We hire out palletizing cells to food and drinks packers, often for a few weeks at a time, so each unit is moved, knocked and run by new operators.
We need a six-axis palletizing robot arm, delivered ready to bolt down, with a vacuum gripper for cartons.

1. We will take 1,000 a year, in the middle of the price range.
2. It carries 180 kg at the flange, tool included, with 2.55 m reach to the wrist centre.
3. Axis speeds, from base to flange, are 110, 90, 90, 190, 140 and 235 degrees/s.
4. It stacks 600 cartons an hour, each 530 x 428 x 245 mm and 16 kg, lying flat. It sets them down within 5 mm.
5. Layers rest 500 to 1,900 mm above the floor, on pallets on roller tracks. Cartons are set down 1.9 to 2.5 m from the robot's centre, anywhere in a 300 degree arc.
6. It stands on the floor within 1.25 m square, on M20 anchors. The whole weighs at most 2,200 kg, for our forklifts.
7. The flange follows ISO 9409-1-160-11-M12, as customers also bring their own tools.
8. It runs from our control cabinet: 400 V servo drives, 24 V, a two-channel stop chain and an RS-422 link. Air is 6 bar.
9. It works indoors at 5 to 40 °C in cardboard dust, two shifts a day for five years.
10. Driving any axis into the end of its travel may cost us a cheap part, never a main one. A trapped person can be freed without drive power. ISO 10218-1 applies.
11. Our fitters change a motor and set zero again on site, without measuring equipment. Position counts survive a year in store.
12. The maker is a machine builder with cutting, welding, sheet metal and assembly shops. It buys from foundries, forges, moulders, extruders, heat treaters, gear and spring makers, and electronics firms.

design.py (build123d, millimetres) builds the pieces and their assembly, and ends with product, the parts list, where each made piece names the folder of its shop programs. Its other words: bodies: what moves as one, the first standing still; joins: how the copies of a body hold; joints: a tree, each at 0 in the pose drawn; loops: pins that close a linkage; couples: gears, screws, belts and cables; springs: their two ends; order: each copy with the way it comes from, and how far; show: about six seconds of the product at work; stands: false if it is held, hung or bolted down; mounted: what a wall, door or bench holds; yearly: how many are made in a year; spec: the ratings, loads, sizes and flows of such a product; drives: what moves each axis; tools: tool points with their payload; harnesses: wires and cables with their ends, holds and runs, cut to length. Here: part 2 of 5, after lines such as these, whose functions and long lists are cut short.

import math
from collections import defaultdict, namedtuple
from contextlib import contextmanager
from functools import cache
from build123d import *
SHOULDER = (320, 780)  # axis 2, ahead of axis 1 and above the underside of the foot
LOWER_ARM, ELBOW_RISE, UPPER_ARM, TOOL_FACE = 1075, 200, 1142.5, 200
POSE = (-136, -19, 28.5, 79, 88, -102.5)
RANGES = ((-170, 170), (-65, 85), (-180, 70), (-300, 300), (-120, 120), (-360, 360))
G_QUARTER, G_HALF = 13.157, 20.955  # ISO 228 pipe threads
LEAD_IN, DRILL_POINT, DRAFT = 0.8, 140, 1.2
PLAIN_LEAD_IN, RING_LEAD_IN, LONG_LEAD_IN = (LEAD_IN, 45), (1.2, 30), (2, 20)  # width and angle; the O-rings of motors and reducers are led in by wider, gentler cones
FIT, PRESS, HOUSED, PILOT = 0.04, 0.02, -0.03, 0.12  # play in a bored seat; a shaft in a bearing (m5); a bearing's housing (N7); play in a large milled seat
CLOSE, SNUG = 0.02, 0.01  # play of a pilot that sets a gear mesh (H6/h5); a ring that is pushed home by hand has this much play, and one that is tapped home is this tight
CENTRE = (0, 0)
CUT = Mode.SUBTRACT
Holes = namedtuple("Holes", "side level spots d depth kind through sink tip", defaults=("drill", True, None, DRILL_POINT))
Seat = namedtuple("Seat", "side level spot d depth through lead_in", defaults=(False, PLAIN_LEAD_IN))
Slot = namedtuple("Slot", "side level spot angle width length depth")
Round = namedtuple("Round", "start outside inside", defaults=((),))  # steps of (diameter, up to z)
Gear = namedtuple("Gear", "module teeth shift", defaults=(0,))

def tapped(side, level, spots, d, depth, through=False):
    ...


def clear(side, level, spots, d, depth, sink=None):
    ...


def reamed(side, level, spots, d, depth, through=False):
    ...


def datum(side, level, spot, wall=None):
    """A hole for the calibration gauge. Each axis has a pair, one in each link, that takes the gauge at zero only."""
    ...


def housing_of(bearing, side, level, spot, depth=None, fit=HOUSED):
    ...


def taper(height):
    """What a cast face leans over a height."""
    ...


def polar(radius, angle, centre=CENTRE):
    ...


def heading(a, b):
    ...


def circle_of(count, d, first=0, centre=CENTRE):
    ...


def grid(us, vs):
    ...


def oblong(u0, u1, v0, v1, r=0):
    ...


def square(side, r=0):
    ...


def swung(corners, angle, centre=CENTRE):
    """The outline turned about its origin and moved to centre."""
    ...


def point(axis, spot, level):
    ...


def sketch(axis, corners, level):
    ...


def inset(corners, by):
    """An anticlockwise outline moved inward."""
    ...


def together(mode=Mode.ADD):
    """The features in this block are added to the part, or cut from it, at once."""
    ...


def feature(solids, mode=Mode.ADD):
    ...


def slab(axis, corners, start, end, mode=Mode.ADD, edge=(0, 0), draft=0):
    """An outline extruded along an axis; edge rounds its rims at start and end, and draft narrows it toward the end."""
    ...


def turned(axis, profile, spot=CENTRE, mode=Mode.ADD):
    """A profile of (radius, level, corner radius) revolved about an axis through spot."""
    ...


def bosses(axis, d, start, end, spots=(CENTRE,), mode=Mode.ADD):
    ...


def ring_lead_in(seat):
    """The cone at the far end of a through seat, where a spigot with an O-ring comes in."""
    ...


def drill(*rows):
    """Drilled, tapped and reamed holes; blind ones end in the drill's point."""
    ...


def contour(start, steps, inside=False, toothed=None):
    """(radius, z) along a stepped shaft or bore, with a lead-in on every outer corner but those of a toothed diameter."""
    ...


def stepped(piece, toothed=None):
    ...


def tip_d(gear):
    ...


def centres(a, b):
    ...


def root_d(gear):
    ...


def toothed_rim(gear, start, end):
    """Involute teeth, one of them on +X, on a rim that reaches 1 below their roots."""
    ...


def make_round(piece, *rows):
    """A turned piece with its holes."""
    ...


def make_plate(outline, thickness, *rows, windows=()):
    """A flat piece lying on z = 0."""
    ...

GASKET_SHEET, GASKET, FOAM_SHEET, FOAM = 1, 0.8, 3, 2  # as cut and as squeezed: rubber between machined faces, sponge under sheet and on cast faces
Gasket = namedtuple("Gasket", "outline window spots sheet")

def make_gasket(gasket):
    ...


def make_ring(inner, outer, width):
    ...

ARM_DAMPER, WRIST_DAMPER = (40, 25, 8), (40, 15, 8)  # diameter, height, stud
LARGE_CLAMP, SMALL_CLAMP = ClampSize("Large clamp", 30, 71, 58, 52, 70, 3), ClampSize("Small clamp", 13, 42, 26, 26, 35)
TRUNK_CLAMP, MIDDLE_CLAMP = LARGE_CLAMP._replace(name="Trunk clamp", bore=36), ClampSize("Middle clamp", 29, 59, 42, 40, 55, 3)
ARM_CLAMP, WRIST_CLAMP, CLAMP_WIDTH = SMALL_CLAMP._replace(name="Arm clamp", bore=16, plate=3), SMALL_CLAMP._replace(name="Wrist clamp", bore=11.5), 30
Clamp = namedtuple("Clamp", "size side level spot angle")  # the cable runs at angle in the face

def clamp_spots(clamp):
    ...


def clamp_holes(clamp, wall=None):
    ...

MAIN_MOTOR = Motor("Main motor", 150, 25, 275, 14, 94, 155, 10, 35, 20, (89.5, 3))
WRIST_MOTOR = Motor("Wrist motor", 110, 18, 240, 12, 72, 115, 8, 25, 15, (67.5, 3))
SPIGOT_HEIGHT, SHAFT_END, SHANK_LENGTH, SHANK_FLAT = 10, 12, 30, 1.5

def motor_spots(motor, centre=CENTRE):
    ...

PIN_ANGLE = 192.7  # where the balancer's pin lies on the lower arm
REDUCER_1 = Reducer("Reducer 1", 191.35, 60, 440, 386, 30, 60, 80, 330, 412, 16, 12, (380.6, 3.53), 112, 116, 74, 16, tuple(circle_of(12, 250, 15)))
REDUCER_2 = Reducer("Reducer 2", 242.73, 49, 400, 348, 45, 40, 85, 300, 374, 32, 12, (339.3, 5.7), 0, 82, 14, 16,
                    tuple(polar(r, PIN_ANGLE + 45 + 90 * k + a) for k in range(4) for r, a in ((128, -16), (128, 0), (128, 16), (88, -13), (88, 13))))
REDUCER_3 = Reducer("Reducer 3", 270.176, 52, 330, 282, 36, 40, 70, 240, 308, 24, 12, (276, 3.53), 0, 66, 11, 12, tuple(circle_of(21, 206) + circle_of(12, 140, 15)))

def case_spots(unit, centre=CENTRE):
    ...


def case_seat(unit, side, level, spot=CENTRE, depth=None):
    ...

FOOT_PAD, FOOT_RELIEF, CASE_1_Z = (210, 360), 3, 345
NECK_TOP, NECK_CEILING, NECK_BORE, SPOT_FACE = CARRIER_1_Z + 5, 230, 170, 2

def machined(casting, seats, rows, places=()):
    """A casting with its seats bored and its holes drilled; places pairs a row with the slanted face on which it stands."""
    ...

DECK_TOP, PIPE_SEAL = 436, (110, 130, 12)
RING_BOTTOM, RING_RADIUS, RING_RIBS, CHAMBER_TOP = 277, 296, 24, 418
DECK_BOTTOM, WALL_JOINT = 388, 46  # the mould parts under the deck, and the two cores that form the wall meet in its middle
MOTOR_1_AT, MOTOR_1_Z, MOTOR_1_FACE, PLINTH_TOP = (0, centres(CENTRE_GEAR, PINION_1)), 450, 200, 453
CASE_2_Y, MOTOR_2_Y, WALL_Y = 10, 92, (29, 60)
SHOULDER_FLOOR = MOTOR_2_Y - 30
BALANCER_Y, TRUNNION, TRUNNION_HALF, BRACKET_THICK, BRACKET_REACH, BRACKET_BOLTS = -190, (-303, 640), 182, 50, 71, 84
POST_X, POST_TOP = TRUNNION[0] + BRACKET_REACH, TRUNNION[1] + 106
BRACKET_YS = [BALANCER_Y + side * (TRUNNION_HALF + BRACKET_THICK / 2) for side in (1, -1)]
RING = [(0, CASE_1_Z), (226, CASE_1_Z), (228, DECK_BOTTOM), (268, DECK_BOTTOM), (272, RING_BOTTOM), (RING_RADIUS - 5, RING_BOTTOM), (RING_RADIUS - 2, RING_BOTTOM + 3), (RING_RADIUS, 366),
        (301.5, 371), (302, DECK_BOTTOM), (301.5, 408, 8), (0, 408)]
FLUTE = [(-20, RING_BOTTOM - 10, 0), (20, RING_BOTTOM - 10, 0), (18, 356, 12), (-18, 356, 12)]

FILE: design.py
DECK = [(200, 304, 70), (-170, 304, 40), (POST_X + 3, 110, 30), (POST_X + 3, -440, 10), (70, -424, 60), (290, -320, 50), (345, 0, 80), (345, 110, 60)]
FRAME_WALL = [(POST_X + 20, 400), (338, DECK_BOTTOM + 1, 10), (418, 440, 90), (482, 552, 200), (546, 735), (330, 900), (172, 958), (70, 892, 160), (14, 784, 35), (-150, 780, 90), (POST_X + 20, 735)]
FRAME_WINDOW, FRAME_CABLE_HOLE = [(300, 458, 28), (374, 474, 24), (348, 556, 26), (258, 566, 24), (258, 520, 40)], (166, 478)
STRUT_FLANGE = [(316, 396, 4), (338, 396, 10), (406, 448, 80), (456, 560, 190), (478, 626, 6), (446, 604, 6), (430, 562, 160), (386, 464, 50), (316, 430, 4)]  # behind the strut
WINDOW_RIBS = [((266, 436), (226, 570)), ((238, 530), (200, 502))]
# The balancer pulls beside the wall and twists it by up to 11 kN m. A closed column behind the wall takes that, and cradles reducer 2
COLUMN_Y, COLUMN_TOP, COLUMN_WALL, CRADLE_RADIUS = -76, 770, 20, 214
COLUMN = [(46, 56, 4), (124, COLUMN_Y, 24), (250, COLUMN_Y, 16), (253, 56, 4)]
COLUMN_HOLE, CABLE_HOLE_D = (118, 486), 48
SHOULDER_BOSS = [(0, CASE_2_Y), (203, CASE_2_Y), (205, CASE_2_Y + 4), (239, CASE_2_Y + 4, 8), (240, 68, 26), (140, 80), (128, MOTOR_2_Y - 3), (106, MOTOR_2_Y - 3), (103, MOTOR_2_Y), (0, MOTOR_2_Y)]
DAMPER_2_RADIUS, DAMPER_2_ANGLE, DAMPER_2_Y, DAMPER_POST = 254, -110, -275, 40
DAMPER_2_AT = polar(DAMPER_2_RADIUS, DAMPER_2_ANGLE, SHOULDER)
AXIS_1_CLAMP = Clamp(TRUNK_CLAMP, "-Y", WALL_Y[0], (0, 492), 90)
DECK_CLAMP = Clamp(MIDDLE_CLAMP, "-Y", COLUMN_Y, (212, 488), 0)
POST_CLAMP = Clamp(ARM_CLAMP._replace(screw=40), "+Y", 100, (POST_X + 26, 715), 90)
FRAME_PLUGS = tapped("+Y", 305, [(105, 410), (-90, 410)], G_HALF, 14)
PLUG_PAD = oblong(-125, 145, 290, FRAME_PLUGS.level)
OIL_WAYS = FRAME_PLUGS._replace(d=16, depth=164, kind="drill", through=True)  # to the gear room of axis 1
AXIS_2_PLUGS = tapped("+Y", MOTOR_2_Y - 3, circle_of(2, 234, 70, SHOULDER), G_QUARTER, 27, True)
DATUM_2, DATUM_3 = polar(220, 97), polar(174, -132)  # from axes 2 and 3
FRAME_BOSSES = [(68, (70, 822)), (76, (99, 787)), (84, (159, 699)), (108, (POST_X + 26, 542))]  # level and spot of the bosses for cable brackets
# The pilots of the reducers are too large for the boring head, so they are ground
FRAME_SEATS = [case_seat(REDUCER_1, "-Z", CASE_1_Z), Seat("-Z", CHAMBER_TOP, CENTRE, PIPE_SEAL[1], PIPE_SEAL[2]),
               Seat("+Z", MOTOR_1_Z, MOTOR_1_AT, MAIN_MOTOR.spigot, MOTOR_1_Z - CHAMBER_TOP, True, RING_LEAD_IN),
               case_seat(REDUCER_2, "-Y", CASE_2_Y, SHOULDER), Seat("+Y", MOTOR_2_Y, SHOULDER, MAIN_MOTOR.spigot, MOTOR_2_Y - SHOULDER_FLOOR, True, RING_LEAD_IN)]
FRAME_HOLES = [tapped("-Z", CASE_1_Z, case_spots(REDUCER_1), 12, 22), tapped("-Y", CASE_2_Y, case_spots(REDUCER_2, SHOULDER), 12, 22),
               tapped("+Y", MOTOR_2_Y, motor_spots(MAIN_MOTOR, SHOULDER), 10, 19),
               tapped("-X", POST_X, grid(BRACKET_YS, (TRUNNION[1] - BRACKET_BOLTS, TRUNNION[1] + BRACKET_BOLTS)), 16, 29)]
FRAME_JIG_HOLES = [tapped("+Z", MOTOR_1_Z, motor_spots(MAIN_MOTOR, MOTOR_1_AT), 10, 19), FRAME_PLUGS, OIL_WAYS, AXIS_2_PLUGS, *map(clamp_holes, (AXIS_1_CLAMP, DECK_CLAMP, POST_CLAMP)),
                   *(tapped("+Y", level, [spot], 6, 10) for level, spot in FRAME_BOSSES), datum("+Y", 74, swung([DATUM_2], 0, SHOULDER)[0], 60)]


def flanks(spot, angle, y, width):
    """The two faces of a stop lug that points along angle, as places for its dampers."""
    return [Plane(point("Y", polar(width / 2, angle + turn, spot), y), (0, 1, 0), point("Y", polar(1, angle + turn), 0)).location for turn in (90, -90)]


DAMPER_2_PLACES = flanks(DAMPER_2_AT, DAMPER_2_ANGLE, DAMPER_2_Y, DAMPER_POST)
DAMPER_HOLE = tapped("+Z", 0, [CENTRE], ARM_DAMPER[2], 14)
FRAME_PLACES = [(DAMPER_HOLE, place) for place in DAMPER_2_PLACES] + [(tapped("+X", RING_RADIUS, [(0, 324)], 8, 12), Rot(0, 0, angle)) for angle in (30, 150, 210, 330)] + \
               [(datum("+X", RING_RADIUS, (0, RING_BOTTOM + 19)), Rot(0, 0, 180))]


@cache
def column_room():
    with BuildPart() as part:
        slab("Z", [(x, y, 12) for x, y, _ in inset(COLUMN, COLUMN_WALL)], DECK_TOP + 12, COLUMN_TOP - 130, edge=(8, 8))
        bosses("Y", 2 * (CRADLE_RADIUS + COLUMN_WALL + 2), -100, 100, [SHOULDER], CUT)
    return part.solid()


@cache
def column():
    with BuildPart() as part:
        slab("Z", COLUMN, 420, COLUMN_TOP)
        turned("Y", [(0, 100), (190, 100), (190, CASE_2_Y + 5), (CRADLE_RADIUS - 1, CASE_2_Y + 5, 8), (CRADLE_RADIUS + 2, -100), (0, -100)], SHOULDER, CUT)
    return part.solid()


def post(outline, y, thick):
    """A post on the deck, from its side view and its thickness at the parting."""
    half = thick / 2 - taper(400)
    with BuildPart() as part:
        slab("Y", outline, y - thick, y + thick)
        slab("X", [(y - thick / 2, DECK_BOTTOM), (y + thick / 2, DECK_BOTTOM), (y + half, DECK_BOTTOM + 400), (y - half, DECK_BOTTOM + 400)], -400, 400, Mode.INTERSECT)
    return part.solid()


def frame_rooms():
    """The gear room of axis 1, the cable way and the pinion's pocket."""
    turned("Z", [(0, CASE_1_Z), (187, CASE_1_Z), (185, CHAMBER_TOP - 5), (180, CHAMBER_TOP), (58, CHAMBER_TOP), (57, 458), (46, 470), (0, 470)])
    bosses("Z", MAIN_MOTOR.spigot + 6, 382, CHAMBER_TOP, [MOTOR_1_AT])


@cache
def frame_casting():
    with BuildPart() as part:
        turned("Z", RING)
        flute = Solid.extrude(sketch("X", FLUTE, RING_RADIUS - 12), (20, 0, 0)).rotate(Axis((RING_RADIUS, 0, FLUTE[2][1]), (0, 1, 0)), DRAFT)
        add([flute.rotate(Axis.Z, (k + 0.5) * 360 / RING_RIBS) for k in range(RING_RIBS)], mode=CUT)
        with together():
            slab("Z", DECK, DECK_BOTTOM, DECK_TOP, edge=(0, 7), draft=DRAFT)
            slab("Z", oblong(-30, 30, -344, -278, 8), DECK_BOTTOM, RING_BOTTOM + 8, draft=DRAFT)  # meets the stop pin beyond 170 degrees
            slab("Y", FRAME_WALL, *WALL_Y)
            slab("Y", STRUT_FLANGE, WALL_JOINT, -30)
            for start, finish in WINDOW_RIBS:
                slab("Y", swung(oblong(-8, math.dist(start, finish) + 8, -11, 11, 10), heading(start, finish), start), WALL_JOINT + 10, 74, draft=10)
            turned("Y", SHOULDER_BOSS, SHOULDER)
            slab("Z", [(-107, 50, 4), (107, 50, 4), (107, 287, 106), (-107, 287, 106)], 420, PLINTH_TOP, draft=3)  # plinth of motor 1
            slab("Z", oblong(POST_X + 5, POST_X + 48, 33, 100, 12), 420, POST_TOP + 6, edge=(0, 10))  # rear post
            slab("X", [(40, 420), (122, 420), (96, 560, 80), (96, 770, 25), (40, 770)], -134, -110)  # rib behind motor 1
            slab("X", [(40, 420), (126, 420), (66, 690), (40, 690)], 110, 134)  # rib ahead of it
            slab("X", oblong(BRACKET_YS[0] - 24, WALL_JOINT, 2 * TRUNNION[1] - POST_TOP, POST_TOP), POST_X, POST_X + 42)  # pad of the inner bracket
            for row in FRAME_JIG_HOLES[-5:]:
                turned("Y", [(0, row.level - 16), (13, row.level - 16), (10, row.level), (0, row.level)], row.spots[0])
            slab("Z", PLUG_PAD, DECK_BOTTOM, DECK_TOP - 6)
            turned("Z", [(0, 372), (60, 372), (62, 420), (0, 420)], MOTOR_1_AT)
        flank = [(-22, DAMPER_POST / 2, 4), (26, DAMPER_POST / 2, 20), (130, DAMPER_POST, 4)]
        add([column(), post(swung([(u, -v, r) for u, v, r in flank] + flank[::-1], DAMPER_2_ANGLE, DAMPER_2_AT), DAMPER_2_Y, 59)])
        for foot, head, thick in ((POST_X + 48, POST_X + 40, 59), (56, POST_X + 30, 29)):  # the pad of the outer bracket, and its buttress
            add(post([(POST_X, DECK_BOTTOM), (foot, DECK_BOTTOM), (head, POST_TOP), (POST_X, POST_TOP)], BRACKET_YS[1], thick))
        add(column_room(), mode=CUT)
        with together(CUT):
            frame_rooms()
            for face in (CASE_2_Y + 1, MOTOR_2_Y):
                slab("Y", FRAME_WINDOW, WALL_JOINT, face, draft=-3)
            bosses("Y", CABLE_HOLE_D, 0, 100, [FRAME_CABLE_HOLE])
            bosses("Y", CABLE_HOLE_D, 20, -100, [COLUMN_HOLE])
            turned("Y", [(0, CASE_2_Y), (167, CASE_2_Y), (165, SHOULDER_FLOOR, 4), (0, SHOULDER_FLOOR)], SHOULDER)
    return part.part


def make_frame():
    with BuildPart() as part:
        add(frame_casting())
        bosses("Z", MOTOR_1_FACE, MOTOR_1_Z, PLINTH_TOP, [MOTOR_1_AT], CUT)
    return machined(part.part, FRAME_SEATS, FRAME_HOLES + FRAME_JIG_HOLES, FRAME_PLACES)


# ---------------------------------------------------------------- lower arm
CARRIER_2_Y, CASE_3_Y = CASE_2_Y - REDUCER_2.face, -132
CARRIER_3_Y = CASE_3_Y - REDUCER_3.face
ELBOW = (0, LOWER_ARM)
ARM_INNER, ARM_PARTING, ARM_OUTER, ARM_WALL = -138, -240, -324, 11
ARM_ROWS = [(0, -178, 186), (100, -150, 214), (200, -92, 233), (300, -70, 233), (400, -92, 208), (500, -138, 171),
            (600, -180, 141), (700, -210, 127), (800, -226, 123), (900, -228, 130), (1000, -210, 146), (1100, -160, 160)]  # height, rear, front
HUB_FLOOR, HEAD_FLOOR, SCOOP_FLOOR, SCOOP_RADIUS, LUG_FACE = CARRIER_2_Y - 27, CARRIER_3_Y - 30, -228, 232, DAMPER_2_Y - 22
HUB = [(0, CARRIER_2_Y + 5), (168, CARRIER_2_Y + 5), (172, ARM_INNER + 4, 8), (204, ARM_INNER + 4, 12), (208, ARM_PARTING), (204, ARM_OUTER - 6, 14), (0, ARM_OUTER - 6)]
HUB_POCKET = [(0, HUB_FLOOR), (149, HUB_FLOOR, 5), (151, -150, 10), (180, -160, 10), (185, ARM_OUTER - 6), (0, ARM_OUTER - 6)]
HEAD = [(0, CARRIER_3_Y + 5), (138, CARRIER_3_Y + 5), (141, SCOOP_FLOOR - 4), (179, SCOOP_FLOOR - 4), (180, ARM_PARTING), (176, ARM_OUTER - 6, 14), (0, ARM_OUTER - 6)]
HEAD_POCKET = [(0, HEAD_FLOOR), (122, HEAD_FLOOR, 5), (124, -250, 8), (154, -256, 10), (157, ARM_OUTER - 6), (0, ARM_OUTER - 6)]
CRANK_RADIUS, SLOT_HALF, EAR_FACE, EAR_BACK, EYE_BEARING = 170, 34, ARM_OUTER - 10, ARM_INNER + 14, (45, 85, 28)
PIN_AT, EYE_SLOT = polar(CRANK_RADIUS, PIN_ANGLE), swung(oblong(102, 300, -215, 215, 20), PIN_ANGLE)
PIN_SPOTS, EAR_BOSS, SLOT_CAST = circle_of(3, 72), 62, SLOT_HALF + 4  # the slot is cast wide, and a boss on each ear is faced to size
HUB_CLAMP = Clamp(MIDDLE_CLAMP, "+Y", ARM_INNER + 16, polar(205, 50), 140)
HEAD_CLAMP = Clamp(MIDDLE_CLAMP, "+Y", SCOOP_FLOOR + 8, polar(199, -150, ELBOW), 120)
DAMPER_3_RADIUS, DAMPER_3_ANGLE, DAMPER_3_Y, DAMPER_LUG = 268, 19.5, -165, 38
# Just past each end of its range, a damper of axis 3 lands flat on a hollow nose on the arm's flank
STOP_3_FACE, STOP_3_TIP, STOP_3_TOP, STOP_3_WALL = DAMPER_LUG / 2 + ARM_DAMPER[1] + 2, DAMPER_3_RADIUS + 24, DAMPER_3_Y + 22, 14
STOP_3 = [(200, STOP_3_FACE, 5), (STOP_3_TIP, STOP_3_FACE, 5), (STOP_3_TIP, STOP_3_FACE + 30, 30), (245, STOP_3_FACE + 110, 5)]  # along and across the dampers' lug
STOP_3_NOSES = [swung([(u, side * v, r) for u, v, r in STOP_3][::side], DAMPER_3_ANGLE - limit, ELBOW) for limit, side in zip(RANGES[2], (1, -1))]
HUB_WINDOW, HEAD_WINDOW = swung(oblong(-55, 55, -30, 30, 28), 140, (55, 236)), oblong(-75, 45, 775, 880, 35)  # cable ways
ARM_SEATS = [Seat("+Y", CARRIER_2_Y + 5, CENTRE, REDUCER_2.output + PILOT, 5), Seat("+Y", CARRIER_3_Y + 5, ELBOW, REDUCER_3.output + PILOT, 5),
             Seat("-Y", EAR_FACE, PIN_AT, EYE_BEARING[0] + FIT, BALANCER_Y - SLOT_HALF - EAR_FACE, True)]
PIN_END = reamed("-Y", BALANCER_Y + SLOT_HALF, [PIN_AT], 25, 20)._replace(tip=118)
ARM_HOLES = [clear("-Y", HUB_FLOOR, REDUCER_2.out_spots, 16, CARRIER_2_Y - HUB_FLOOR, (28, SPOT_FACE)),
             clear("-Y", HEAD_FLOOR, swung(REDUCER_3.out_spots, 0, ELBOW), 12, CARRIER_3_Y - HEAD_FLOOR, (22, SPOT_FACE)),
             tapped("-Y", EAR_FACE, swung(PIN_SPOTS, 0, PIN_AT), 8, 15)]
ARM_PADS = [(150, 345), (30, 345), (75, 545), (-45, 545)]  # for a dress bracket
ARM_JIG_HOLES = [PIN_END, clamp_holes(HUB_CLAMP), clamp_holes(HEAD_CLAMP), tapped("+Y", ARM_INNER + 2, ARM_PADS, 8, ARM_WALL + 2, True),
                 datum("+Y", ARM_INNER + 4, DATUM_2), datum("+Y", SCOOP_FLOOR, swung([DATUM_3], 0, ELBOW)[0])]


def shank(wall):
    """The curved box of the lower arm, or the room in it."""
    lean, r = 11, 34 - wall
    sections = []
    for z, rear, front in ARM_ROWS:
        rear, front = rear + 1.1 * wall, front - 1.1 * wall
        sections.append(sketch("Z", [(rear, ARM_PARTING), (rear + lean, ARM_OUTER + wall, r), (front - lean, ARM_OUTER + wall, r),
                                     (front, ARM_PARTING), (front - lean, ARM_INNER - wall, r), (rear + 2 * lean, ARM_INNER - wall, r)], z).outer_wire())
    return Solid.make_loft(sections)


@cache
def lower_arm_room():
    with BuildPart() as part:
        add(shank(ARM_WALL))
        with together():
            for nose in STOP_3_NOSES:
                slab("Y", inset(nose, STOP_3_WALL), ARM_PARTING + ARM_WALL, STOP_3_TOP - ARM_WALL, draft=DRAFT)
        with together(CUT):
            bosses("Y", 396, 0, -400)
            bosses("Y", 340, 0, -400, [ELBOW])
            turned("Y", [(0, 0), (SCOOP_RADIUS + 14, 0), (SCOOP_RADIUS + 14, SCOOP_FLOOR - 14, 28), (0, SCOOP_FLOOR - 14)], ELBOW)  # the wall keeps its thickness round the scoop's corner
    return part.solids().sort_by(SortBy.VOLUME)[-1]

@cache
def lower_arm_casting():
    with BuildPart() as part:
        add(shank(0))
        for nose in STOP_3_NOSES:
            slab("Y", nose, ARM_PARTING, STOP_3_TOP, draft=DRAFT)
        turned("Y", [(0, -100), (SCOOP_RADIUS + 6, -100), (SCOOP_RADIUS, SCOOP_FLOOR, 14), (0, SCOOP_FLOOR)], ELBOW, CUT)
        with together():
            turned("Y", HUB)
            turned("Y", HEAD, ELBOW)
            for limit, side in zip(RANGES[1], (-1, 1)):  # lugs for the dampers of axis 2
                near = side * (DAMPER_POST / 2 + ARM_DAMPER[1] + 2)
                slab("Y", swung([(170, near, 5), (276, near, 5), (276, near + side * 25, 10), (150, near + side * 75, 5)][::side], DAMPER_2_ANGLE + limit),
                     ARM_PARTING, LUG_FACE, draft=DRAFT)
            for clamp, foot in ((HUB_CLAMP, ARM_INNER - 6), (HEAD_CLAMP, SCOOP_FLOOR - 6)):
                slab("Y", swung(oblong(-19, 19, -31, 31, 7), clamp.angle, clamp.spot), foot, clamp.level, draft=3)
            for spot in ARM_PADS:
                turned("Y", [(0, ARM_INNER - 4), (34, ARM_INNER - 4), (11, ARM_INNER + 2), (0, ARM_INNER + 2)], spot)
            slab("Y", swung(oblong(-135, 30, -13, 13, 12), 0, ARM_PADS[2]), ARM_INNER - 3, ARM_INNER + 1.5, draft=55)  # ridge that joins the upper pads
            turned("Y", [(0, ARM_INNER - 12), (13, ARM_INNER - 12), (10, ARM_INNER + 4), (0, ARM_INNER + 4)], DATUM_2)
        with together(CUT):
            feature([lower_arm_room()])
            turned("Y", HUB_POCKET)
            turned("Y", HEAD_POCKET, ELBOW)
        turned("Y", [(0, EAR_BACK), (51, EAR_BACK, 5), (54.5, ARM_PARTING), (52, EAR_FACE), (0, EAR_FACE)], PIN_AT)  # ears of the link pin
        with together(CUT):
            slab("Y", EYE_SLOT, BALANCER_Y - SLOT_CAST, BALANCER_Y + SLOT_CAST)
            slab("Y", HUB_WINDOW, ARM_INNER + 10, ARM_INNER - 20)
            slab("Y", HEAD_WINDOW, ARM_INNER + 10, SCOOP_FLOOR - 20)
            bosses("Y", 90, 0, -300, [CENTRE, ELBOW])
        with together():
            for side in (1, -1):
                bosses("Y", EAR_BOSS, BALANCER_Y + side * SLOT_HALF, BALANCER_Y + side * SLOT_CAST, [PIN_AT])
        bosses("Y", EYE_BEARING[0] + 1, BALANCER_Y, BALANCER_Y + SLOT_HALF + 1.5, [PIN_AT], CUT)  # clears the pin's shoulder
    return part.part


def make_lower_arm():
    return machined(lower_arm_casting(), ARM_SEATS, ARM_HOLES + ARM_JIG_HOLES)


# ---------------------------------------------------------------- balancer (origin between the trunnions, X toward the rod eye)
CAN_REAR, CAN_FRONT, CAN_SEAT, CAN_RADIUS, COVER_THICK = -135, 325, 300, 176, 12
TRUNNION_BUSH, ROD_BUSH = (50, 60, 40), (60, 70, 50)
Spring = namedtuple("Spring", "wire outer coils free")
OUTER_SPRING, MIDDLE_SPRING, INNER_SPRING = Spring(28, 304, 4.25, 500), Spring(23, 234, 5.5, 500), Spring(19, 176, 7.75, 490)  # 18 kN at the shortest stroke, 48 kN at the longest
SPRINGS = {"Outer spring": OUTER_SPRING, "Middle spring": MIDDLE_SPRING, "Inner spring": INNER_SPRING}
SEAT_STEP = 10  # each spring stands a step ahead of the next larger one, centred by a spigot of the piston and by a recess in the front wall
OUTER_SEAT = CAN_SEAT - 2 * SEAT_STEP
SPRING_RECESSES = [(spring.outer / 2 + play + lead, OUTER_SEAT + SEAT_STEP * (k - back)) for k, (spring, play) in enumerate(zip(SPRINGS.values(), (3, 2.5, 2.5))) for lead, back in ((2, 1), (0, 0))]
CAN = [(156, CAN_REAR), (181, CAN_REAR), (181, -74, 2), (CAN_RADIUS, -72, 3), (CAN_RADIUS, CAN_FRONT - 8, 34), (92, CAN_FRONT - 4), (88, CAN_FRONT), (40, CAN_FRONT),
       (40, CAN_SEAT), *SPRING_RECESSES[::-1], (164, OUTER_SEAT - 35, 20), (164, -85, 10), (156, -98)]
COVER_SPOTS, CAP_SPOTS, GUIDE_SPOTS = circle_of(12, 338, 15), circle_of(4, 124, 45), circle_of(6, 142)
CAN_SEATS = [Seat("+X", CAN_FRONT, CENTRE, 110, CAN_FRONT - CAN_SEAT, True), Seat("-X", CAN_REAR, CENTRE, 318, 43, True)]
CAN_HOLES = [tapped("-X", CAN_REAR, COVER_SPOTS, 10, 21), tapped("+X", CAN_FRONT, GUIDE_SPOTS, 10, 17)]
LIFTING_HOLE = tapped("+Z", CAN_RADIUS + 12, [(10, 0)], 12, 16)
TRUNNION_D, TRUNNION_END = TRUNNION_BUSH[0] - 0.06, TRUNNION_HALF + TRUNNION_BUSH[2] - 1


@cache
def balancer_casting():
    with BuildPart() as part:
        turned("X", CAN)
        turned("Z", [(0, CAN_RADIUS - 6), (26, CAN_RADIUS - 6), (17, LIFTING_HOLE.level, 3), (0, LIFTING_HOLE.level)], LIFTING_HOLE.spots[0])
        for side in (1, -1):
            turned("Y", [(r, side * y) for r, y in ((0, 166), (52, 166), (42, TRUNNION_HALF - 0.3), (TRUNNION_D / 2, TRUNNION_HALF - 0.3),
                                                    (TRUNNION_D / 2, TRUNNION_END - LEAD_IN), (TRUNNION_D / 2 - LEAD_IN, TRUNNION_END), (0, TRUNNION_END))])
    return part.part


def make_balancer_housing():
    return machined(balancer_casting(), CAN_SEATS, CAN_HOLES + [LIFTING_HOLE])


COVER_D, COVER_BORE = 362, 80
COVER_HOLES = [clear("+Z", COVER_THICK, COVER_SPOTS, 10, COVER_THICK), tapped("+Z", COVER_THICK, CAP_SPOTS, 10, COVER_THICK, True)]


def make_balancer_cover():
    with BuildPart() as part:
        turned("Z", oblong(COVER_BORE / 2, COVER_D / 2, 0, COVER_THICK))  # the press tool goes through the middle
        drill(*COVER_HOLES)
    return part.part


BALANCER_CAP, CAP_HOLES = Round(0, [(150, 8), (96, 18)]), clear("+Z", 8, CAP_SPOTS, 10, 8)
ROD_WIPER, GUIDE_REAR, GUIDE_FACE, GUIDE_D = (60, 70, 7, 10), -205, 16, 96  # the wiper's bore, outside, seat and height
GUIDE_TUBE = Round(GUIDE_REAR, [(GUIDE_D, CAN_SEAT - CAN_FRONT), (110 - PILOT, 0), (168, GUIDE_FACE)],
                   [(ROD_BUSH[1], GUIDE_REAR + ROD_BUSH[2]), (64, GUIDE_FACE - ROD_WIPER[2] - ROD_BUSH[2]), (ROD_BUSH[1], GUIDE_FACE)])
GUIDE_HOLES = clear("+Z", GUIDE_FACE, GUIDE_SPOTS, 10, GUIDE_FACE)
GUIDE_NIPPLE, GREASE_PLUG = tapped("+Z", GUIDE_FACE, [(0, 41.5)], 6, 8), tapped("+Y", GUIDE_D / 2, [(0, -50)], 6, 5)
GREASE_WAYS = [GUIDE_NIPPLE._replace(d=4.8, depth=66, kind="drill"), GREASE_PLUG._replace(d=4, depth=16, kind="drill", through=True)]  # to the room between the bushes
PISTON = Round(-22, [(292, 0), *((spring.outer - 2 * spring.wire - 3, SEAT_STEP * k) for k, spring in enumerate(SPRINGS.values(), 1))], [(20, 10), (ROD_BUSH[0], 3 * SEAT_STEP)])
ROD_SPOTS = circle_of(4, 39, 45)
PISTON_HOLES = clear("-Z", -22, ROD_SPOTS, 10, 32)
EYE_NECK, EYE_THICK, ROD_LENGTH, ROD_THREAD = 105, 46, 465, 27
PULL_ROD = Round(0, [(ROD_BUSH[0] - 0.1, ROD_LENGTH), (ROD_THREAD, ROD_LENGTH + 42)])  # 0.04 thicker with its hard chrome
ROD_HOLES = tapped("-Z", 0, ROD_SPOTS, 10, 23)
EYE_OUTLINE = [(-EYE_NECK, -32, 4), (-62, -32, 25), (-30, -62, 55), (62, -62, 62), (62, 62, 62), (-30, 62, 55), (-62, 32, 25), (-EYE_NECK, 32, 4)]
EYE_SEATS = [housing_of(EYE_BEARING, "+Z", EYE_THICK / 2, CENTRE, (EYE_THICK + EYE_BEARING[2]) / 2), Seat("+Z", -EYE_BEARING[2] / 2, CENTRE, 76, (EYE_THICK - EYE_BEARING[2]) / 2, True)]
EYE_HOLES = [tapped("-X", 4 - EYE_NECK, [CENTRE], ROD_THREAD, 46)._replace(sink=(ROD_THREAD + 1, 8))]  # relieved for the run-out of the rod's thread
PIN_DEPTH = PIN_END.level - EAR_FACE - 0.5
LINK_PIN, LINK_PIN_HOLES = Round(-PIN_DEPTH - PIN_END.depth, [(PIN_END.d - 0.02, -PIN_DEPTH), (EYE_BEARING[0] - 0.02, 0), (92, 8)]), clear("+Z", 8, PIN_SPOTS, 8, 8)
SPACER_LENGTH = SLOT_HALF - EYE_BEARING[2] / 2 - 0.2
EYE_SPACER = Round(0, [(56, SPACER_LENGTH)], [(EYE_BEARING[0] + 0.1, SPACER_LENGTH)])
BRACKET_OUTLINE = [(BRACKET_REACH + 3, -104, 4.5), (BRACKET_REACH + 3, 104, 4.5), (BRACKET_REACH - 36, 104, 6), (BRACKET_REACH - 36, 68, 3), (-68, 68, 68), (-68, -68, 68), (BRACKET_REACH - 36, -68, 3), (BRACKET_REACH - 36, -104, 6)]
BRACKET_SEATS = [Seat("-Z", 0, CENTRE, *TRUNNION_BUSH[1:])]
BRACKET_HOLES = [clear("-X", BRACKET_REACH - 36, grid((-BRACKET_BOLTS, BRACKET_BOLTS), (BRACKET_THICK / 2,)), 16, 36, (26, SPOT_FACE))]
NIPPLE_HOLE = tapped("+Z", BRACKET_THICK + 10, [CENTRE], 6, 17, True)


def make_balancer_cap():
    return make_round(BALANCER_CAP, CAP_HOLES)


def make_guide_tube():
    return make_round(GUIDE_TUBE, GUIDE_HOLES, GUIDE_NIPPLE, GREASE_PLUG, *GREASE_WAYS)


def make_piston():
    return make_round(PISTON, PISTON_HOLES)


def make_pull_rod():
    return make_round(PULL_ROD, ROD_HOLES)


@cache
def rod_eye_forging():
    with BuildPart() as part:
        for side in (1, -1):
            slab("Z", EYE_OUTLINE, 0, side * EYE_THICK / 2, draft=6, edge=(0, 1.5))
    return part.part


def make_rod_eye():
    with BuildPart() as part:
        add(machined(rod_eye_forging(), EYE_SEATS, EYE_HOLES))
        slab("X", square(100), -EYE_NECK, EYE_HOLES[0].level, CUT)
    return part.part


def make_link_pin():
    return make_round(LINK_PIN, LINK_PIN_HOLES)


def make_eye_spacer():
    return make_round(EYE_SPACER)


@cache
def bracket_casting():
    with BuildPart() as part:
        slab("Z", BRACKET_OUTLINE, 0, BRACKET_THICK, draft=DRAFT)
        turned("Z", [(0, BRACKET_THICK), (52, BRACKET_THICK), (46, BRACKET_THICK + 6, 4), (16, BRACKET_THICK + 6), (13, BRACKET_THICK + 10), (0, BRACKET_THICK + 10)])
        turned("Z", [(0, 0), (27, 0), (25, 43, 3), (0, 43)], mode=CUT)
    return part.part


def make_trunnion_bracket():
    with BuildPart() as part:
        add(machined(bracket_casting(), BRACKET_SEATS, BRACKET_HOLES + [NIPPLE_HOLE]))
        slab("X", square(300), BRACKET_REACH, BRACKET_REACH + 10, CUT)
    return part.part


def balancer_line(lean):
    """Length and slope of the line from the trunnions to the link pin."""
    pin = polar(CRANK_RADIUS, PIN_ANGLE - lean, SHOULDER)
    return math.dist(pin, TRUNNION), math.degrees(math.atan2(pin[1] - TRUNNION[1], pin[0] - TRUNNION[0]))


EYE_X, BALANCER_SLOPE = balancer_line(POSE[1])
ROD_X = EYE_X + EYE_HOLES[0].level - ROD_LENGTH
PISTON_X = ROD_X - PISTON.inside[0][1]
SPRING_LENGTH = OUTER_SEAT - PISTON_X


def coiled(spring):
    return make_ring(spring.outer - 2 * spring.wire, spring.outer, SPRING_LENGTH)


def make_outer_spring():
    return coiled(OUTER_SPRING)


def make_middle_spring():
    return coiled(MIDDLE_SPRING)


def make_inner_spring():
    return coiled(INNER_SPRING)


# ---------------------------------------------------------------- elbow housing and axis 4
MOTOR_3_Y, MOTOR_4_X, GEAR_WALL, GEAR_SPLIT, COVER_WALL, COVER_REAR, BARREL_FRONT = -70, -70, -105, -160, -195, -224, 300
TUBE_AT, MOTOR_4_AT = (0, ELBOW_RISE), (178, 236)
STAGE_1, STAGE_2, STAGE_3 = (Gear(1.5, 20), Gear(1.5, 66)), (Gear(2, 15, 0.3), Gear(2, 62, -0.3)), (Gear(2.5, 15, 0.3), Gear(2.5, 88, -0.3))  # 80 : 1
SPAN_1, SPAN_2, SPAN_3 = (7, 25), (60, 84), (6, 41)  # the wheels' faces, behind the gear wall
FRONT_BEARING, REAR_BEARING, FRONT_SEAL, REAR_SEAL = (160, 200, 20), (140, 175, 18), (180, 210, 15), (100, 120, 12)
FAST_BEARING, SLOW_BEARING, END_FLOAT, TUBE_SHIM = (17, 40, 12), (20, 52, 15), 0.4, (140.2, 150, 1)
ELBOW_FLOOR = CASE_3_Y + REDUCER_3.back + 3


def third_corner(a, b, from_a, from_b):
    span = math.dist(a, b)
    return polar(from_a, heading(a, b) + math.degrees(math.acos((from_a ** 2 + span ** 2 - from_b ** 2) / (2 * from_a * span))), a)


SLOW_AT = polar(centres(*STAGE_3), 57, TUBE_AT)
FAST_AT = third_corner(SLOW_AT, MOTOR_4_AT, centres(*STAGE_2), centres(*STAGE_1))
# The slow shaft's bearings sit in two eccentric cups. Both are pinned at the hole that leaves 0.02 to 0.05 of play at the tube wheel's tightest tooth.
CUP_D, CUP_FLOOR, CUP_THROW, CUP_ANGLE, CUP_DOWEL = 62, 4, 0.15, heading(TUBE_AT, SLOW_AT) + 90, (4, 8)
CUP_AT, CUP_DEPTH = polar(-CUP_THROW, CUP_ANGLE, SLOW_AT), SLOW_BEARING[2] + CUP_FLOOR
BEARING_CUP = Round(-CUP_DEPTH, [(CUP_D - SNUG, 0)], [(36, -SLOW_BEARING[2]), (SLOW_BEARING[1] - SNUG, 0)])
CUP_INDEX = Holes("-Z", -CUP_DEPTH, circle_of(16, 45, 0, (-CUP_THROW, 0)), CUP_DOWEL[0] + 0.1, CUP_FLOOR)
CUP_PINS = [reamed(side, level, swung(CUP_INDEX.spots[:1], CUP_ANGLE, SLOW_AT), CUP_DOWEL[0], 5) for side, level in (("-X", GEAR_WALL + CUP_DEPTH), ("+X", COVER_WALL - CUP_DEPTH - END_FLOAT))]
GEAR_CASE = [(-133, 69, 128), (110, 69, 100), (248, 148, 30), (249.2, ELBOW_RISE, 36), (246.5, 322, 36), (120, 400, 70), (20, 400, 70), (-128, 291, 110)]
GEAR_RIM = 14
GEAR_COVER_SPOTS = [(-123, 215), (-87.5, 111.5), (45, 76), (175, 114.3), (242, 190), (241, 285), (180, 355.2), (70, 393), (-45, 344.6)]
GEAR_COVER_DOWELS = [(10, 76), (205, 340)]  # the one by the gear shafts locates the cover; the far one only clocks it, in a slot that points at the other
MOTOR_3_PAD, MOTOR_4_PAD = 178, 134  # faced pads that take the motors' screws
ELBOW_DISC = [(0, CASE_3_Y), (168, CASE_3_Y), (171, CASE_3_Y + 5), (180, CASE_3_Y + 5, 4), (181, -86, 18), (MOTOR_3_PAD / 2, -75, 3), (MOTOR_3_PAD / 2, MOTOR_3_Y), (0, MOTOR_3_Y)]
BARREL = [(0, -90), (108, -90), (108, 225, 30), (118, 245, 10), (118, BARREL_FRONT - 4), (114, BARREL_FRONT), (0, BARREL_FRONT)]
BARREL_ROOM = [(0, GEAR_WALL), (80, GEAR_WALL), (80, -72, 6), (94, -55, 10), (94, BARREL_FRONT), (0, BARREL_FRONT)]
WEB_Y = (-126, -92)
ELBOW_WEB = [(-150, 60), (-150, -60), (150, -70), (232, -22, 15), (290, 80, 30), (290, 190, 15), (-150, 190)]
DAMPER_3_AT = polar(DAMPER_3_RADIUS, DAMPER_3_ANGLE)
DAMPER_3_PLACES = flanks(DAMPER_3_AT, DAMPER_3_ANGLE, DAMPER_3_Y, DAMPER_LUG)
WEB_CLAMP = Clamp(MIDDLE_CLAMP, "-Y", CASE_3_Y + 5, polar(200, -28), 242)  # far enough from the dampers for the slack of axis 3 to pass out between
BARREL_CLAMP = Clamp(MIDDLE_CLAMP, "+Y", 124, (260, 150), 90)
RAIL_Y, RAIL_Z, RAIL_SPOTS = 40, 408, (-20, 180)
SERVICE_AT, SERVICE_TURN, SERVICE_FOOT, SERVICE_FOOT_SPOTS = (58, -234), 132, -72, [(99, 70), (99, 15)]
SERVICE_SPOTS = swung([(u, -v) for u, v in SERVICE_FOOT_SPOTS], SERVICE_TURN, SERVICE_AT)
ELBOW_PLUG = tapped("+Z", RAIL_Z, [(-130, 150)], G_HALF, 14)
FILLER_WAY = ELBOW_PLUG._replace(d=16, depth=54, kind="drill", through=True)
ELBOW_DRAIN = tapped("-Z", GEAR_CASE[0][1], [(-125, 62)], G_HALF, GEAR_RIM, True)._replace(sink=(28, SPOT_FACE))  # spot-faced to DIN 3852 for the sealing ring
AXIS_3_PLUGS = tapped("+Y", SERVICE_FOOT, [(-112, 30), (-60, -100)], G_QUARTER, SERVICE_FOOT - ELBOW_FLOOR, True)
ELBOW_SEATS = [case_seat(REDUCER_3, "-Y", CASE_3_Y), Seat("-Y", ELBOW_FLOOR, CENTRE, MAIN_MOTOR.spigot, MOTOR_3_Y - ELBOW_FLOOR, True),
               housing_of(FRONT_BEARING, "+X", BARREL_FRONT - FRONT_SEAL[2], TUBE_AT, FRONT_BEARING[2] + 1), housing_of(REAR_BEARING, "-X", GEAR_WALL, TUBE_AT, REAR_BEARING[2] + TUBE_SHIM[2]),
               Seat("-X", GEAR_WALL, CUP_AT, CUP_D, CUP_DEPTH), housing_of(FAST_BEARING, "-X", GEAR_WALL, FAST_AT, fit=-SNUG),
               Seat("-X", GEAR_WALL, MOTOR_4_AT, WRIST_MOTOR.spigot, MOTOR_4_X - GEAR_WALL, True), Seat("+X", BARREL_FRONT, TUBE_AT, *FRONT_SEAL[1:])]
ELBOW_HOLES = [tapped("-Y", CASE_3_Y, case_spots(REDUCER_3), 12, 22), tapped("-X", GEAR_SPLIT, GEAR_COVER_SPOTS, 6, 14), reamed("-X", GEAR_SPLIT, GEAR_COVER_DOWELS, 6, 10), CUP_PINS[0]]
ELBOW_JIG_HOLES = [tapped("+Y", MOTOR_3_Y, motor_spots(MAIN_MOTOR), 10, 14), tapped("+X", MOTOR_4_X, motor_spots(WRIST_MOTOR, MOTOR_4_AT), 8, 15),
                   clamp_holes(WEB_CLAMP), clamp_holes(BARREL_CLAMP), ELBOW_PLUG, FILLER_WAY, AXIS_3_PLUGS,
                   tapped("+Z", RAIL_Z, grid(RAIL_SPOTS, (RAIL_Y,)), 10, 20), tapped("+Y", SERVICE_FOOT, SERVICE_SPOTS, 8, 13), ELBOW_DRAIN,
                   datum("+Y", -84, DATUM_3, 43), datum("+Z", ELBOW_RISE + BARREL[4][0], (BARREL_FRONT - 24, 0))]
ELBOW_PLACES = [(DAMPER_HOLE, place) for place in DAMPER_3_PLACES]


@cache
def elbow_casting():
    front = MOTOR_4_X - 3
    with BuildPart() as part:
        slab("X", GEAR_CASE, GEAR_SPLIT, front, edge=(0, 14))
        for z in (0, 2 * ELBOW_RISE + 20):  # draft from the parting
            slab("Y", [(front, ELBOW_RISE), (front + 5, z), (front - taper(abs(z - ELBOW_RISE)), z)], -200, 300, CUT)
        with together():
            turned("X", BARREL, TUBE_AT)
            turned("Y", ELBOW_DISC)
            slab("Y", ELBOW_WEB, *WEB_Y)
            slab("Y", swung(oblong(-24, 16, -28, 30, 7), WEB_CLAMP.angle, WEB_CLAMP.spot), WEB_Y[1] - 14, WEB_CLAMP.level)
            slab("X", [(-95, 110), (-84, 124, 8), (-68, 120), (-95, 160)], -80, 240)  # haunch under the barrel
            slab("Y", oblong(-20, 20, 78, 135, 6), ELBOW_FLOOR, SERVICE_FOOT)  # feeds the pad of motor 3 from the haunch as it freezes
            bosses("X", MOTOR_4_PAD, MOTOR_4_X - 20, MOTOR_4_X, [MOTOR_4_AT])
            slab("Y", swung(oblong(-24, 24, -DAMPER_LUG / 2, DAMPER_LUG / 2, 4), DAMPER_3_ANGLE, DAMPER_3_AT), -100, DAMPER_3_Y - 22)
            slab("Y", swung(oblong(-31, 31, -17, 17, 6), 0, BARREL_CLAMP.spot), 80, BARREL_CLAMP.level)
            for x in RAIL_SPOTS:
                turned("Z", [(0, 270), (24, 270), (15, RAIL_Z), (0, RAIL_Z)], (x, RAIL_Y))
            turned("Z", [(0, 350), (24, 350), (20, ELBOW_PLUG.level), (0, ELBOW_PLUG.level)], ELBOW_PLUG.spots[0])
            bosses("Y", 26, ELBOW_FLOOR, SERVICE_FOOT, SERVICE_SPOTS + AXIS_3_PLUGS.spots)
            bosses("Y", 24, CASE_3_Y + 5, -84, [DATUM_3])
        with together(CUT):
            slab("X", inset(GEAR_CASE, GEAR_RIM), GEAR_SPLIT, GEAR_WALL, edge=(0, 2))
            turned("X", BARREL_ROOM, TUBE_AT)
            turned("Y", [(0, CASE_3_Y), (134, CASE_3_Y), (134, ELBOW_FLOOR), (0, ELBOW_FLOOR)])
            bosses("X", CUP_D - 8, GEAR_WALL, GEAR_WALL + CUP_DEPTH - 3, [CUP_AT])
            bosses("X", 28, GEAR_WALL, GEAR_WALL + 15, [FAST_AT])
            slab("Y", swung(square(22, 5), 0, BARREL_CLAMP.spot), BARREL_CLAMP.level, BARREL_CLAMP.level - 18, draft=3)  # the pad is cored out under its clamp
    return part.part


def make_elbow_housing():
    with BuildPart() as part:
        add(machined(elbow_casting(), ELBOW_SEATS, ELBOW_HOLES + ELBOW_JIG_HOLES, ELBOW_PLACES))
        for seat in ELBOW_SEATS:
            if seat.through:
                ring_lead_in(seat)
    return part.part


HOOD_CIRCLE, HOOD_ENTRY = 156, -30
HOOD_SPOTS = circle_of(3, HOOD_CIRCLE, 60)
HEEL, HEEL_WALL = [(-82, 28, 22), (25, 28, 22), (25, 82, 22), (-82, 100, 22)], 15
REAR_CLAMP = Clamp(ARM_CLAMP._replace(screw=40), "-X", COVER_REAR, (112, 140), 150)
AXIS_4_COVER_SEATS = [Seat("+X", COVER_WALL, CUP_AT, CUP_D, CUP_DEPTH + END_FLOAT), housing_of(FAST_BEARING, "+X", COVER_WALL, FAST_AT, FAST_BEARING[2] + END_FLOAT, SNUG),  # both slide, so the shafts keep their end float
                      Seat("+X", COVER_WALL, TUBE_AT, REAR_SEAL[1], 16)]
AXIS_4_COVER_HOLES = [reamed("+X", GEAR_SPLIT, GEAR_COVER_DOWELS[1:], 6, 11), clear("+X", GEAR_SPLIT, GEAR_COVER_SPOTS, 6, 14),
                      tapped("-X", COVER_REAR, swung(HOOD_SPOTS, HOOD_ENTRY, TUBE_AT), 6, 12), clamp_holes(REAR_CLAMP)]
DOWEL_SLOT = Slot("+X", GEAR_SPLIT, GEAR_COVER_DOWELS[0], heading(*GEAR_COVER_DOWELS), AXIS_4_COVER_HOLES[0].d, 8, AXIS_4_COVER_HOLES[0].depth)  # H7 wide


@cache
def axis_4_cover_casting():
    with BuildPart() as part:
        slab("X", GEAR_CASE, GEAR_SPLIT, COVER_REAR, edge=(0, 14), draft=2)
        slab("X", HEEL, GEAR_SPLIT, -282, edge=(0, 14), draft=3)  # hollow heel under the gear room
        with together(CUT):
            for spot in GEAR_COVER_SPOTS:  # scallops for the screws
                turned("X", [(0, GEAR_SPLIT - 14), (7.5, GEAR_SPLIT - 14), (10, -290), (0, -290)], spot)
            slab("X", inset(GEAR_CASE, GEAR_RIM + 7), GEAR_SPLIT, COVER_REAR + 10, edge=(0, 3), draft=2)
            slab("X", inset(HEEL, HEEL_WALL), GEAR_SPLIT, -272, draft=3.1)
        with together():
            for spot, d in ((TUBE_AT, 140), (CUP_AT, CUP_D + 18), (FAST_AT, 56), *((spot, 20) for row in AXIS_4_COVER_HOLES[2:] for spot in row.spots)):
                turned("X", [(0, COVER_WALL), (d / 2, COVER_WALL), (d / 2 + 1, COVER_REAR + 9), (0, COVER_REAR + 9)], spot)
        with together(CUT):
            for spot, d, deep in ((TUBE_AT, 106, 30), (CUP_AT, CUP_D - 10, CUP_DEPTH - 3), (FAST_AT, 28, 15)):
                turned("X", [(0, COVER_WALL), (d / 2 + 1, COVER_WALL), (d / 2, COVER_WALL - deep), (0, COVER_WALL - deep)], spot)
    return part.part


def make_axis_4_cover():
    _, level, spot, angle, width, length, depth = DOWEL_SLOT
    with BuildPart() as part:
        add(machined(axis_4_cover_casting(), AXIS_4_COVER_SEATS, AXIS_4_COVER_HOLES + CUP_PINS[1:]))
        slab("X", swung(oblong(-length / 2, length / 2, -width / 2, width / 2, width / 2), angle, spot), level, level - depth, CUT)
    return part.part


CABLE_HOOD = [(90, 0), (86, 72, 12), (0, 72), (0, 67), (81, 67, 8), (85, 0)]
HOOD_NOTCH = [(-30, -5), (30, -5), (24, 48, 16), (-24, 48, 16)]  # cable entry
CABLE_HOOD_HOLES = [clear("+Z", 72, HOOD_SPOTS, 6, 72, (11, 7))]


@cache
def cable_hood_casting():
    with BuildPart() as part:
        turned("Z", CABLE_HOOD)
        for spot in HOOD_SPOTS:
            slab("Z", swung(oblong(70, 95, -8, 8, 7), heading(CENTRE, spot)), 0, 69, draft=-1.5)
        turned("Z", [(0, 0), *CABLE_HOOD[:3]], mode=Mode.INTERSECT)
        slab("X", HOOD_NOTCH, 60, 100, CUT)
    return part.part


def make_cable_hood():
    return machined(cable_hood_casting(), [], CABLE_HOOD_HOLES)


# Gear shafts stand along z, which points rearward from the gear wall.
GEAR_ROOM = GEAR_WALL - COVER_WALL
Key = namedtuple("Key", "d z width height length depth")  # DIN 6885 A, in a shaft of diameter d
FAST_KEY, SLOW_KEY = Key(21, sum(SPAN_1) / 2, 6, 6, 16, 3.5), Key(28, sum(SPAN_2) / 2, 8, 7, 22, 4)
FAST_TEETH, SLOW_TEETH = (SPAN_2[0] - 2, SPAN_2[1] + 1), (SPAN_3[0] - 1, SPAN_3[1] + 2)
FAST_SHAFT = Round(-FAST_BEARING[2], [(FAST_BEARING[0] + 0.015, 0), (FAST_KEY.d + 0.04, SPAN_1[1]), (24, FAST_TEETH[0]), (tip_d(STAGE_2[0]), FAST_TEETH[1]),
                                      (23, GEAR_ROOM), (FAST_BEARING[0] + 0.015, GEAR_ROOM + FAST_BEARING[2])])
SLOW_SHAFT = Round(-SLOW_BEARING[2], [(SLOW_BEARING[0] + 0.015, 0), (30, SLOW_TEETH[0]), (tip_d(STAGE_3[0]), SLOW_TEETH[1]), (30.5, SPAN_2[0]),
                                      (SLOW_KEY.d + 0.05, GEAR_ROOM), (SLOW_BEARING[0] + 0.015, GEAR_ROOM + SLOW_BEARING[2])])
FAST_WHEEL = Round(SPAN_1[0], [(tip_d(STAGE_1[1]), SPAN_1[1])], [(FAST_KEY.d, SPAN_1[1])])
SLOW_WHEEL = Round(SPAN_2[0], [(tip_d(STAGE_2[1]), SPAN_2[1])], [(SLOW_KEY.d, SPAN_2[1])])
TUBE_WHEEL = Round(0, [(150, SPAN_3[0]), (tip_d(STAGE_3[1]), SPAN_3[1])], [(REAR_SEAL[0] + 2, SPAN_3[1])])
TUBE_WHEEL_SPOTS, TUBE_WHEEL_DOWEL = circle_of(12, 122, 15), [polar(61, 0)]
TUBE_WHEEL_PIN = (30, 7.98, 2)  # length, head and land of a diamond pin: the tube centres the wheel, and the pin only clocks it
TUBE_WHEEL_HOLES = [clear("+Z", SPAN_3[1], TUBE_WHEEL_SPOTS, 8, SPAN_3[1]), reamed("+Z", SPAN_3[1], TUBE_WHEEL_DOWEL, 8, SPAN_3[1], True)]
PINION_4_TEETH = tuple(MOTOR_4_X - GEAR_WALL + z for z in (SPAN_1[0] - 1, SPAN_1[1] + 1))
PINION_4 = Round(SHAFT_END - SHANK_LENGTH, [(WRIST_MOTOR.shank + PRESS, SHAFT_END), (24, PINION_4_TEETH[0]), (tip_d(STAGE_1[0]), PINION_4_TEETH[1])])


def make_gear(blank, gear, span, *rows, slot=None):
    with BuildPart() as part:
        core = root_d(gear) - 2
        stepped(blank._replace(outside=[(core if d == tip_d(gear) else d, z) for d, z in blank.outside]), core)
        if rows:
            drill(*rows)
        if slot:
            slab(*slot, CUT)
        toothed_rim(gear, *span)
    return part.part


def key_outline(key, z=0.0):
    return oblong(-key.width / 2, key.width / 2, z - key.length / 2, z + key.length / 2, key.width / 2)


def keyway_top(key):
    return key.d / 2 - key.depth + key.height + 0.3


def key_seat(key):
    return "X", key_outline(key, key.z), key.d / 2 - key.depth, key.d


def keyway(key, span):
    return "Z", oblong(0, keyway_top(key), -key.width / 2, key.width / 2), *span


def make_key(key):
    with BuildPart() as part:
        slab("X", key_outline(key), 0, key.height)
    return part.part


def make_fast_shaft():
    return make_gear(FAST_SHAFT, STAGE_2[0], FAST_TEETH, slot=key_seat(FAST_KEY))


def make_slow_shaft():
    return make_gear(SLOW_SHAFT, STAGE_3[0], SLOW_TEETH, slot=key_seat(SLOW_KEY))


def make_fast_wheel():
    return make_gear(FAST_WHEEL, STAGE_1[1], SPAN_1, slot=keyway(FAST_KEY, SPAN_1))


def make_slow_wheel():
    return make_gear(SLOW_WHEEL, STAGE_2[1], SPAN_2, slot=keyway(SLOW_KEY, SPAN_2))

def make_bearing_cup():
    with BuildPart() as part:
        with Locations((-CUP_THROW, 0)):
            stepped(BEARING_CUP._replace(inside=()))
        turned("Z", [(0, BEARING_CUP.start), *contour(BEARING_CUP.start, BEARING_CUP.inside, True), (0, 0)], mode=CUT)
        drill(CUP_INDEX)
    return part.part


def make_tube_wheel():
    return make_gear(TUBE_WHEEL, STAGE_3[1], SPAN_3, *TUBE_WHEEL_HOLES)


def make_axis_4_pinion():
    flat = "Z", oblong(WRIST_MOTOR.shank / 2 - SHANK_FLAT, 20, -20, 20), PINION_4.start, PINION_4.start + SHANK_LENGTH / 2
    return make_gear(PINION_4, STAGE_1[0], PINION_4_TEETH, slot=flat)


# ---------------------------------------------------------------- upper arm tube
FORK_REAR, TUBE_RADIUS, TUBE_FLANGE, WRIST_SPIGOT = -450, 95, 28, 180
TUBE_REAR, TUBE_FRONT, FRONT_BEARING_X = COVER_REAR + 4, UPPER_ARM + FORK_REAR, ELBOW_SEATS[2].level - ELBOW_SEATS[2].depth
# The wheel seats on the tube and, through a shim, pushes the rear bearing's inner ring forward. No shoulder stops that ring, so the shim sets the preload.
TUBE_STEPS = [(REAR_SEAL[0], GEAR_WALL - SPAN_3[1] - 2), (TUBE_WHEEL.inside[0][0] - FIT, GEAR_WALL), (REAR_BEARING[0] + PRESS, GEAR_WALL + REAR_BEARING[2] + 5),
              (148, FRONT_BEARING_X - 4), (FRONT_BEARING[0] + PRESS, FRONT_BEARING_X + FRONT_BEARING[2]), (FRONT_SEAL[0], BARREL_FRONT + 4), (2 * TUBE_RADIUS + 8, BARREL_FRONT + 20)]
TUBE_SKIN = [(TUBE_RADIUS, BARREL_FRONT + 36, 30), (TUBE_RADIUS, TUBE_FRONT - TUBE_FLANGE), (119, TUBE_FRONT - TUBE_FLANGE), (119, TUBE_FRONT)]
TUBE_NOSE = [((WRIST_SPIGOT - PILOT) / 2, TUBE_FRONT), ((WRIST_SPIGOT - PILOT) / 2, TUBE_FRONT + 4), (WRIST_SPIGOT / 2 - 1, TUBE_FRONT + 5)]
TUBE_ROOM = [(83, TUBE_FRONT + 5), (83, 350, 30), (60, 300, 30), (60, -30, 30), (40, -65, 30), (40, TUBE_REAR)]
WRIST_SPOTS, WRIST_DOWEL = [polar(107, 31.5 + 27 * k) for k in range(12)], [polar(107, 0)]
HATCH_AT, HATCH_Y, HATCH_THICK = (440, 0), 99, 6  # hand hole to the plugs of motor 5
HATCH_OUTLINE, HATCH_SPOTS = oblong(-85, 85, -48, 48, 16), grid((-75, 75), (-25, 25))
HATCH_GASKET = Gasket(HATCH_OUTLINE, oblong(-65, 65, -36, 36, 14), HATCH_SPOTS, FOAM_SHEET)
HATCH_CLAMP = Clamp(ARM_CLAMP, "-Y", HATCH_Y + FOAM, (HATCH_AT[0] - 15, 0), 0)
TUBE_CLAMP = Clamp(LARGE_CLAMP, "+Y", 104, (625, 0), 0)  # an empty holder: the hoses go past it in the loop that axis 4 needs
TUBE_HOLES = [tapped("+Y", HATCH_Y, swung(HATCH_SPOTS, 0, HATCH_AT), 6, 11), clamp_holes(TUBE_CLAMP), datum("+Z", TUBE_STEPS[-1][0] / 2, (BARREL_FRONT + 12, 0))]
TUBE_JIG_HOLES = [clear("+X", TUBE_FRONT, WRIST_SPOTS, 12, TUBE_FLANGE), reamed("+X", TUBE_FRONT, WRIST_DOWEL, 10, 13),
                  tapped("-X", GEAR_WALL, TUBE_WHEEL_SPOTS, 8, 17), reamed("-X", GEAR_WALL, TUBE_WHEEL_DOWEL, 8, 12)]


def tube_casting(outside, inside=TUBE_ROOM):
    with BuildPart() as part:
        turned("X", [(0, outside[0][1]), *outside, (0, outside[-1][1])])
        slab("Y", swung(inset(HATCH_OUTLINE, -2), 0, HATCH_AT), 70, HATCH_Y, draft=3)
        slab("Y", swung(oblong(-19, 19, -40, 40, 8), 0, TUBE_CLAMP.spot), 70, TUBE_CLAMP.level, draft=3)
        turned("X", [(0, inside[0][1]), *inside, (0, inside[-1][1])], mode=CUT)
        slab("Y", swung(HATCH_GASKET.window, 0, HATCH_AT), 50, HATCH_Y, CUT)
    return part.part


def make_upper_arm_tube():
    return machined(tube_casting(contour(TUBE_REAR, TUBE_STEPS) + TUBE_SKIN + TUBE_NOSE), [], TUBE_HOLES + TUBE_JIG_HOLES)


HATCH_THREADS = tapped("+Z", HATCH_THICK, swung(clamp_spots(HATCH_CLAMP), 0, (-HATCH_AT[0], 0)), 6, HATCH_THICK, True)


def make_tube_hatch():
    return make_plate(HATCH_OUTLINE, HATCH_THICK, clear("+Z", HATCH_THICK, HATCH_SPOTS, 6, HATCH_THICK), HATCH_THREADS)


def make_hatch_gasket():
    return make_gasket(HATCH_GASKET)


# ---------------------------------------------------------------- wrist (origin at the wrist centre)
FORK_GAP, CHEEK_RADIUS = 98, 112
GEAR_FLOOR, GEAR_FACE, CABLE_FLOOR, CABLE_FACE, ANGLE_WALL, ANGLE_WALL_THICK = -124, -172, 116, 144, -395, 18
PINION_5, IDLER_5, WHEEL_5, ANGLE_RATIO = Gear(3, 18, 0.3), Gear(3, 53, -0.3), Gear(3, 58, 0.3), 25  # 81 : 1
IDLER_AT = polar(centres(WHEEL_5, IDLER_5), 176)
PINION_5_AT = (IDLER_AT[0] - math.sqrt(centres(IDLER_5, PINION_5) ** 2 - IDLER_AT[1] ** 2), 0)
SPAN_5, TILT_HALF, SUPPORT_Y = (127, 169), 91, 119  # out from the wrist's middle
TILT_BEARING, SUPPORT_BEARING, IDLER_BEARING, PINION_BEARING = (90, 125, 23), (70, 100, 16), (70, 100, 30), (45, 85, 23)
TILT_SEAL, SUPPORT_SEAL, PINION_SEAL, TILT_SHIM = (90, 110, 7), (70, 90, 7), (45, 62, 7), (70.2, 79, 1)
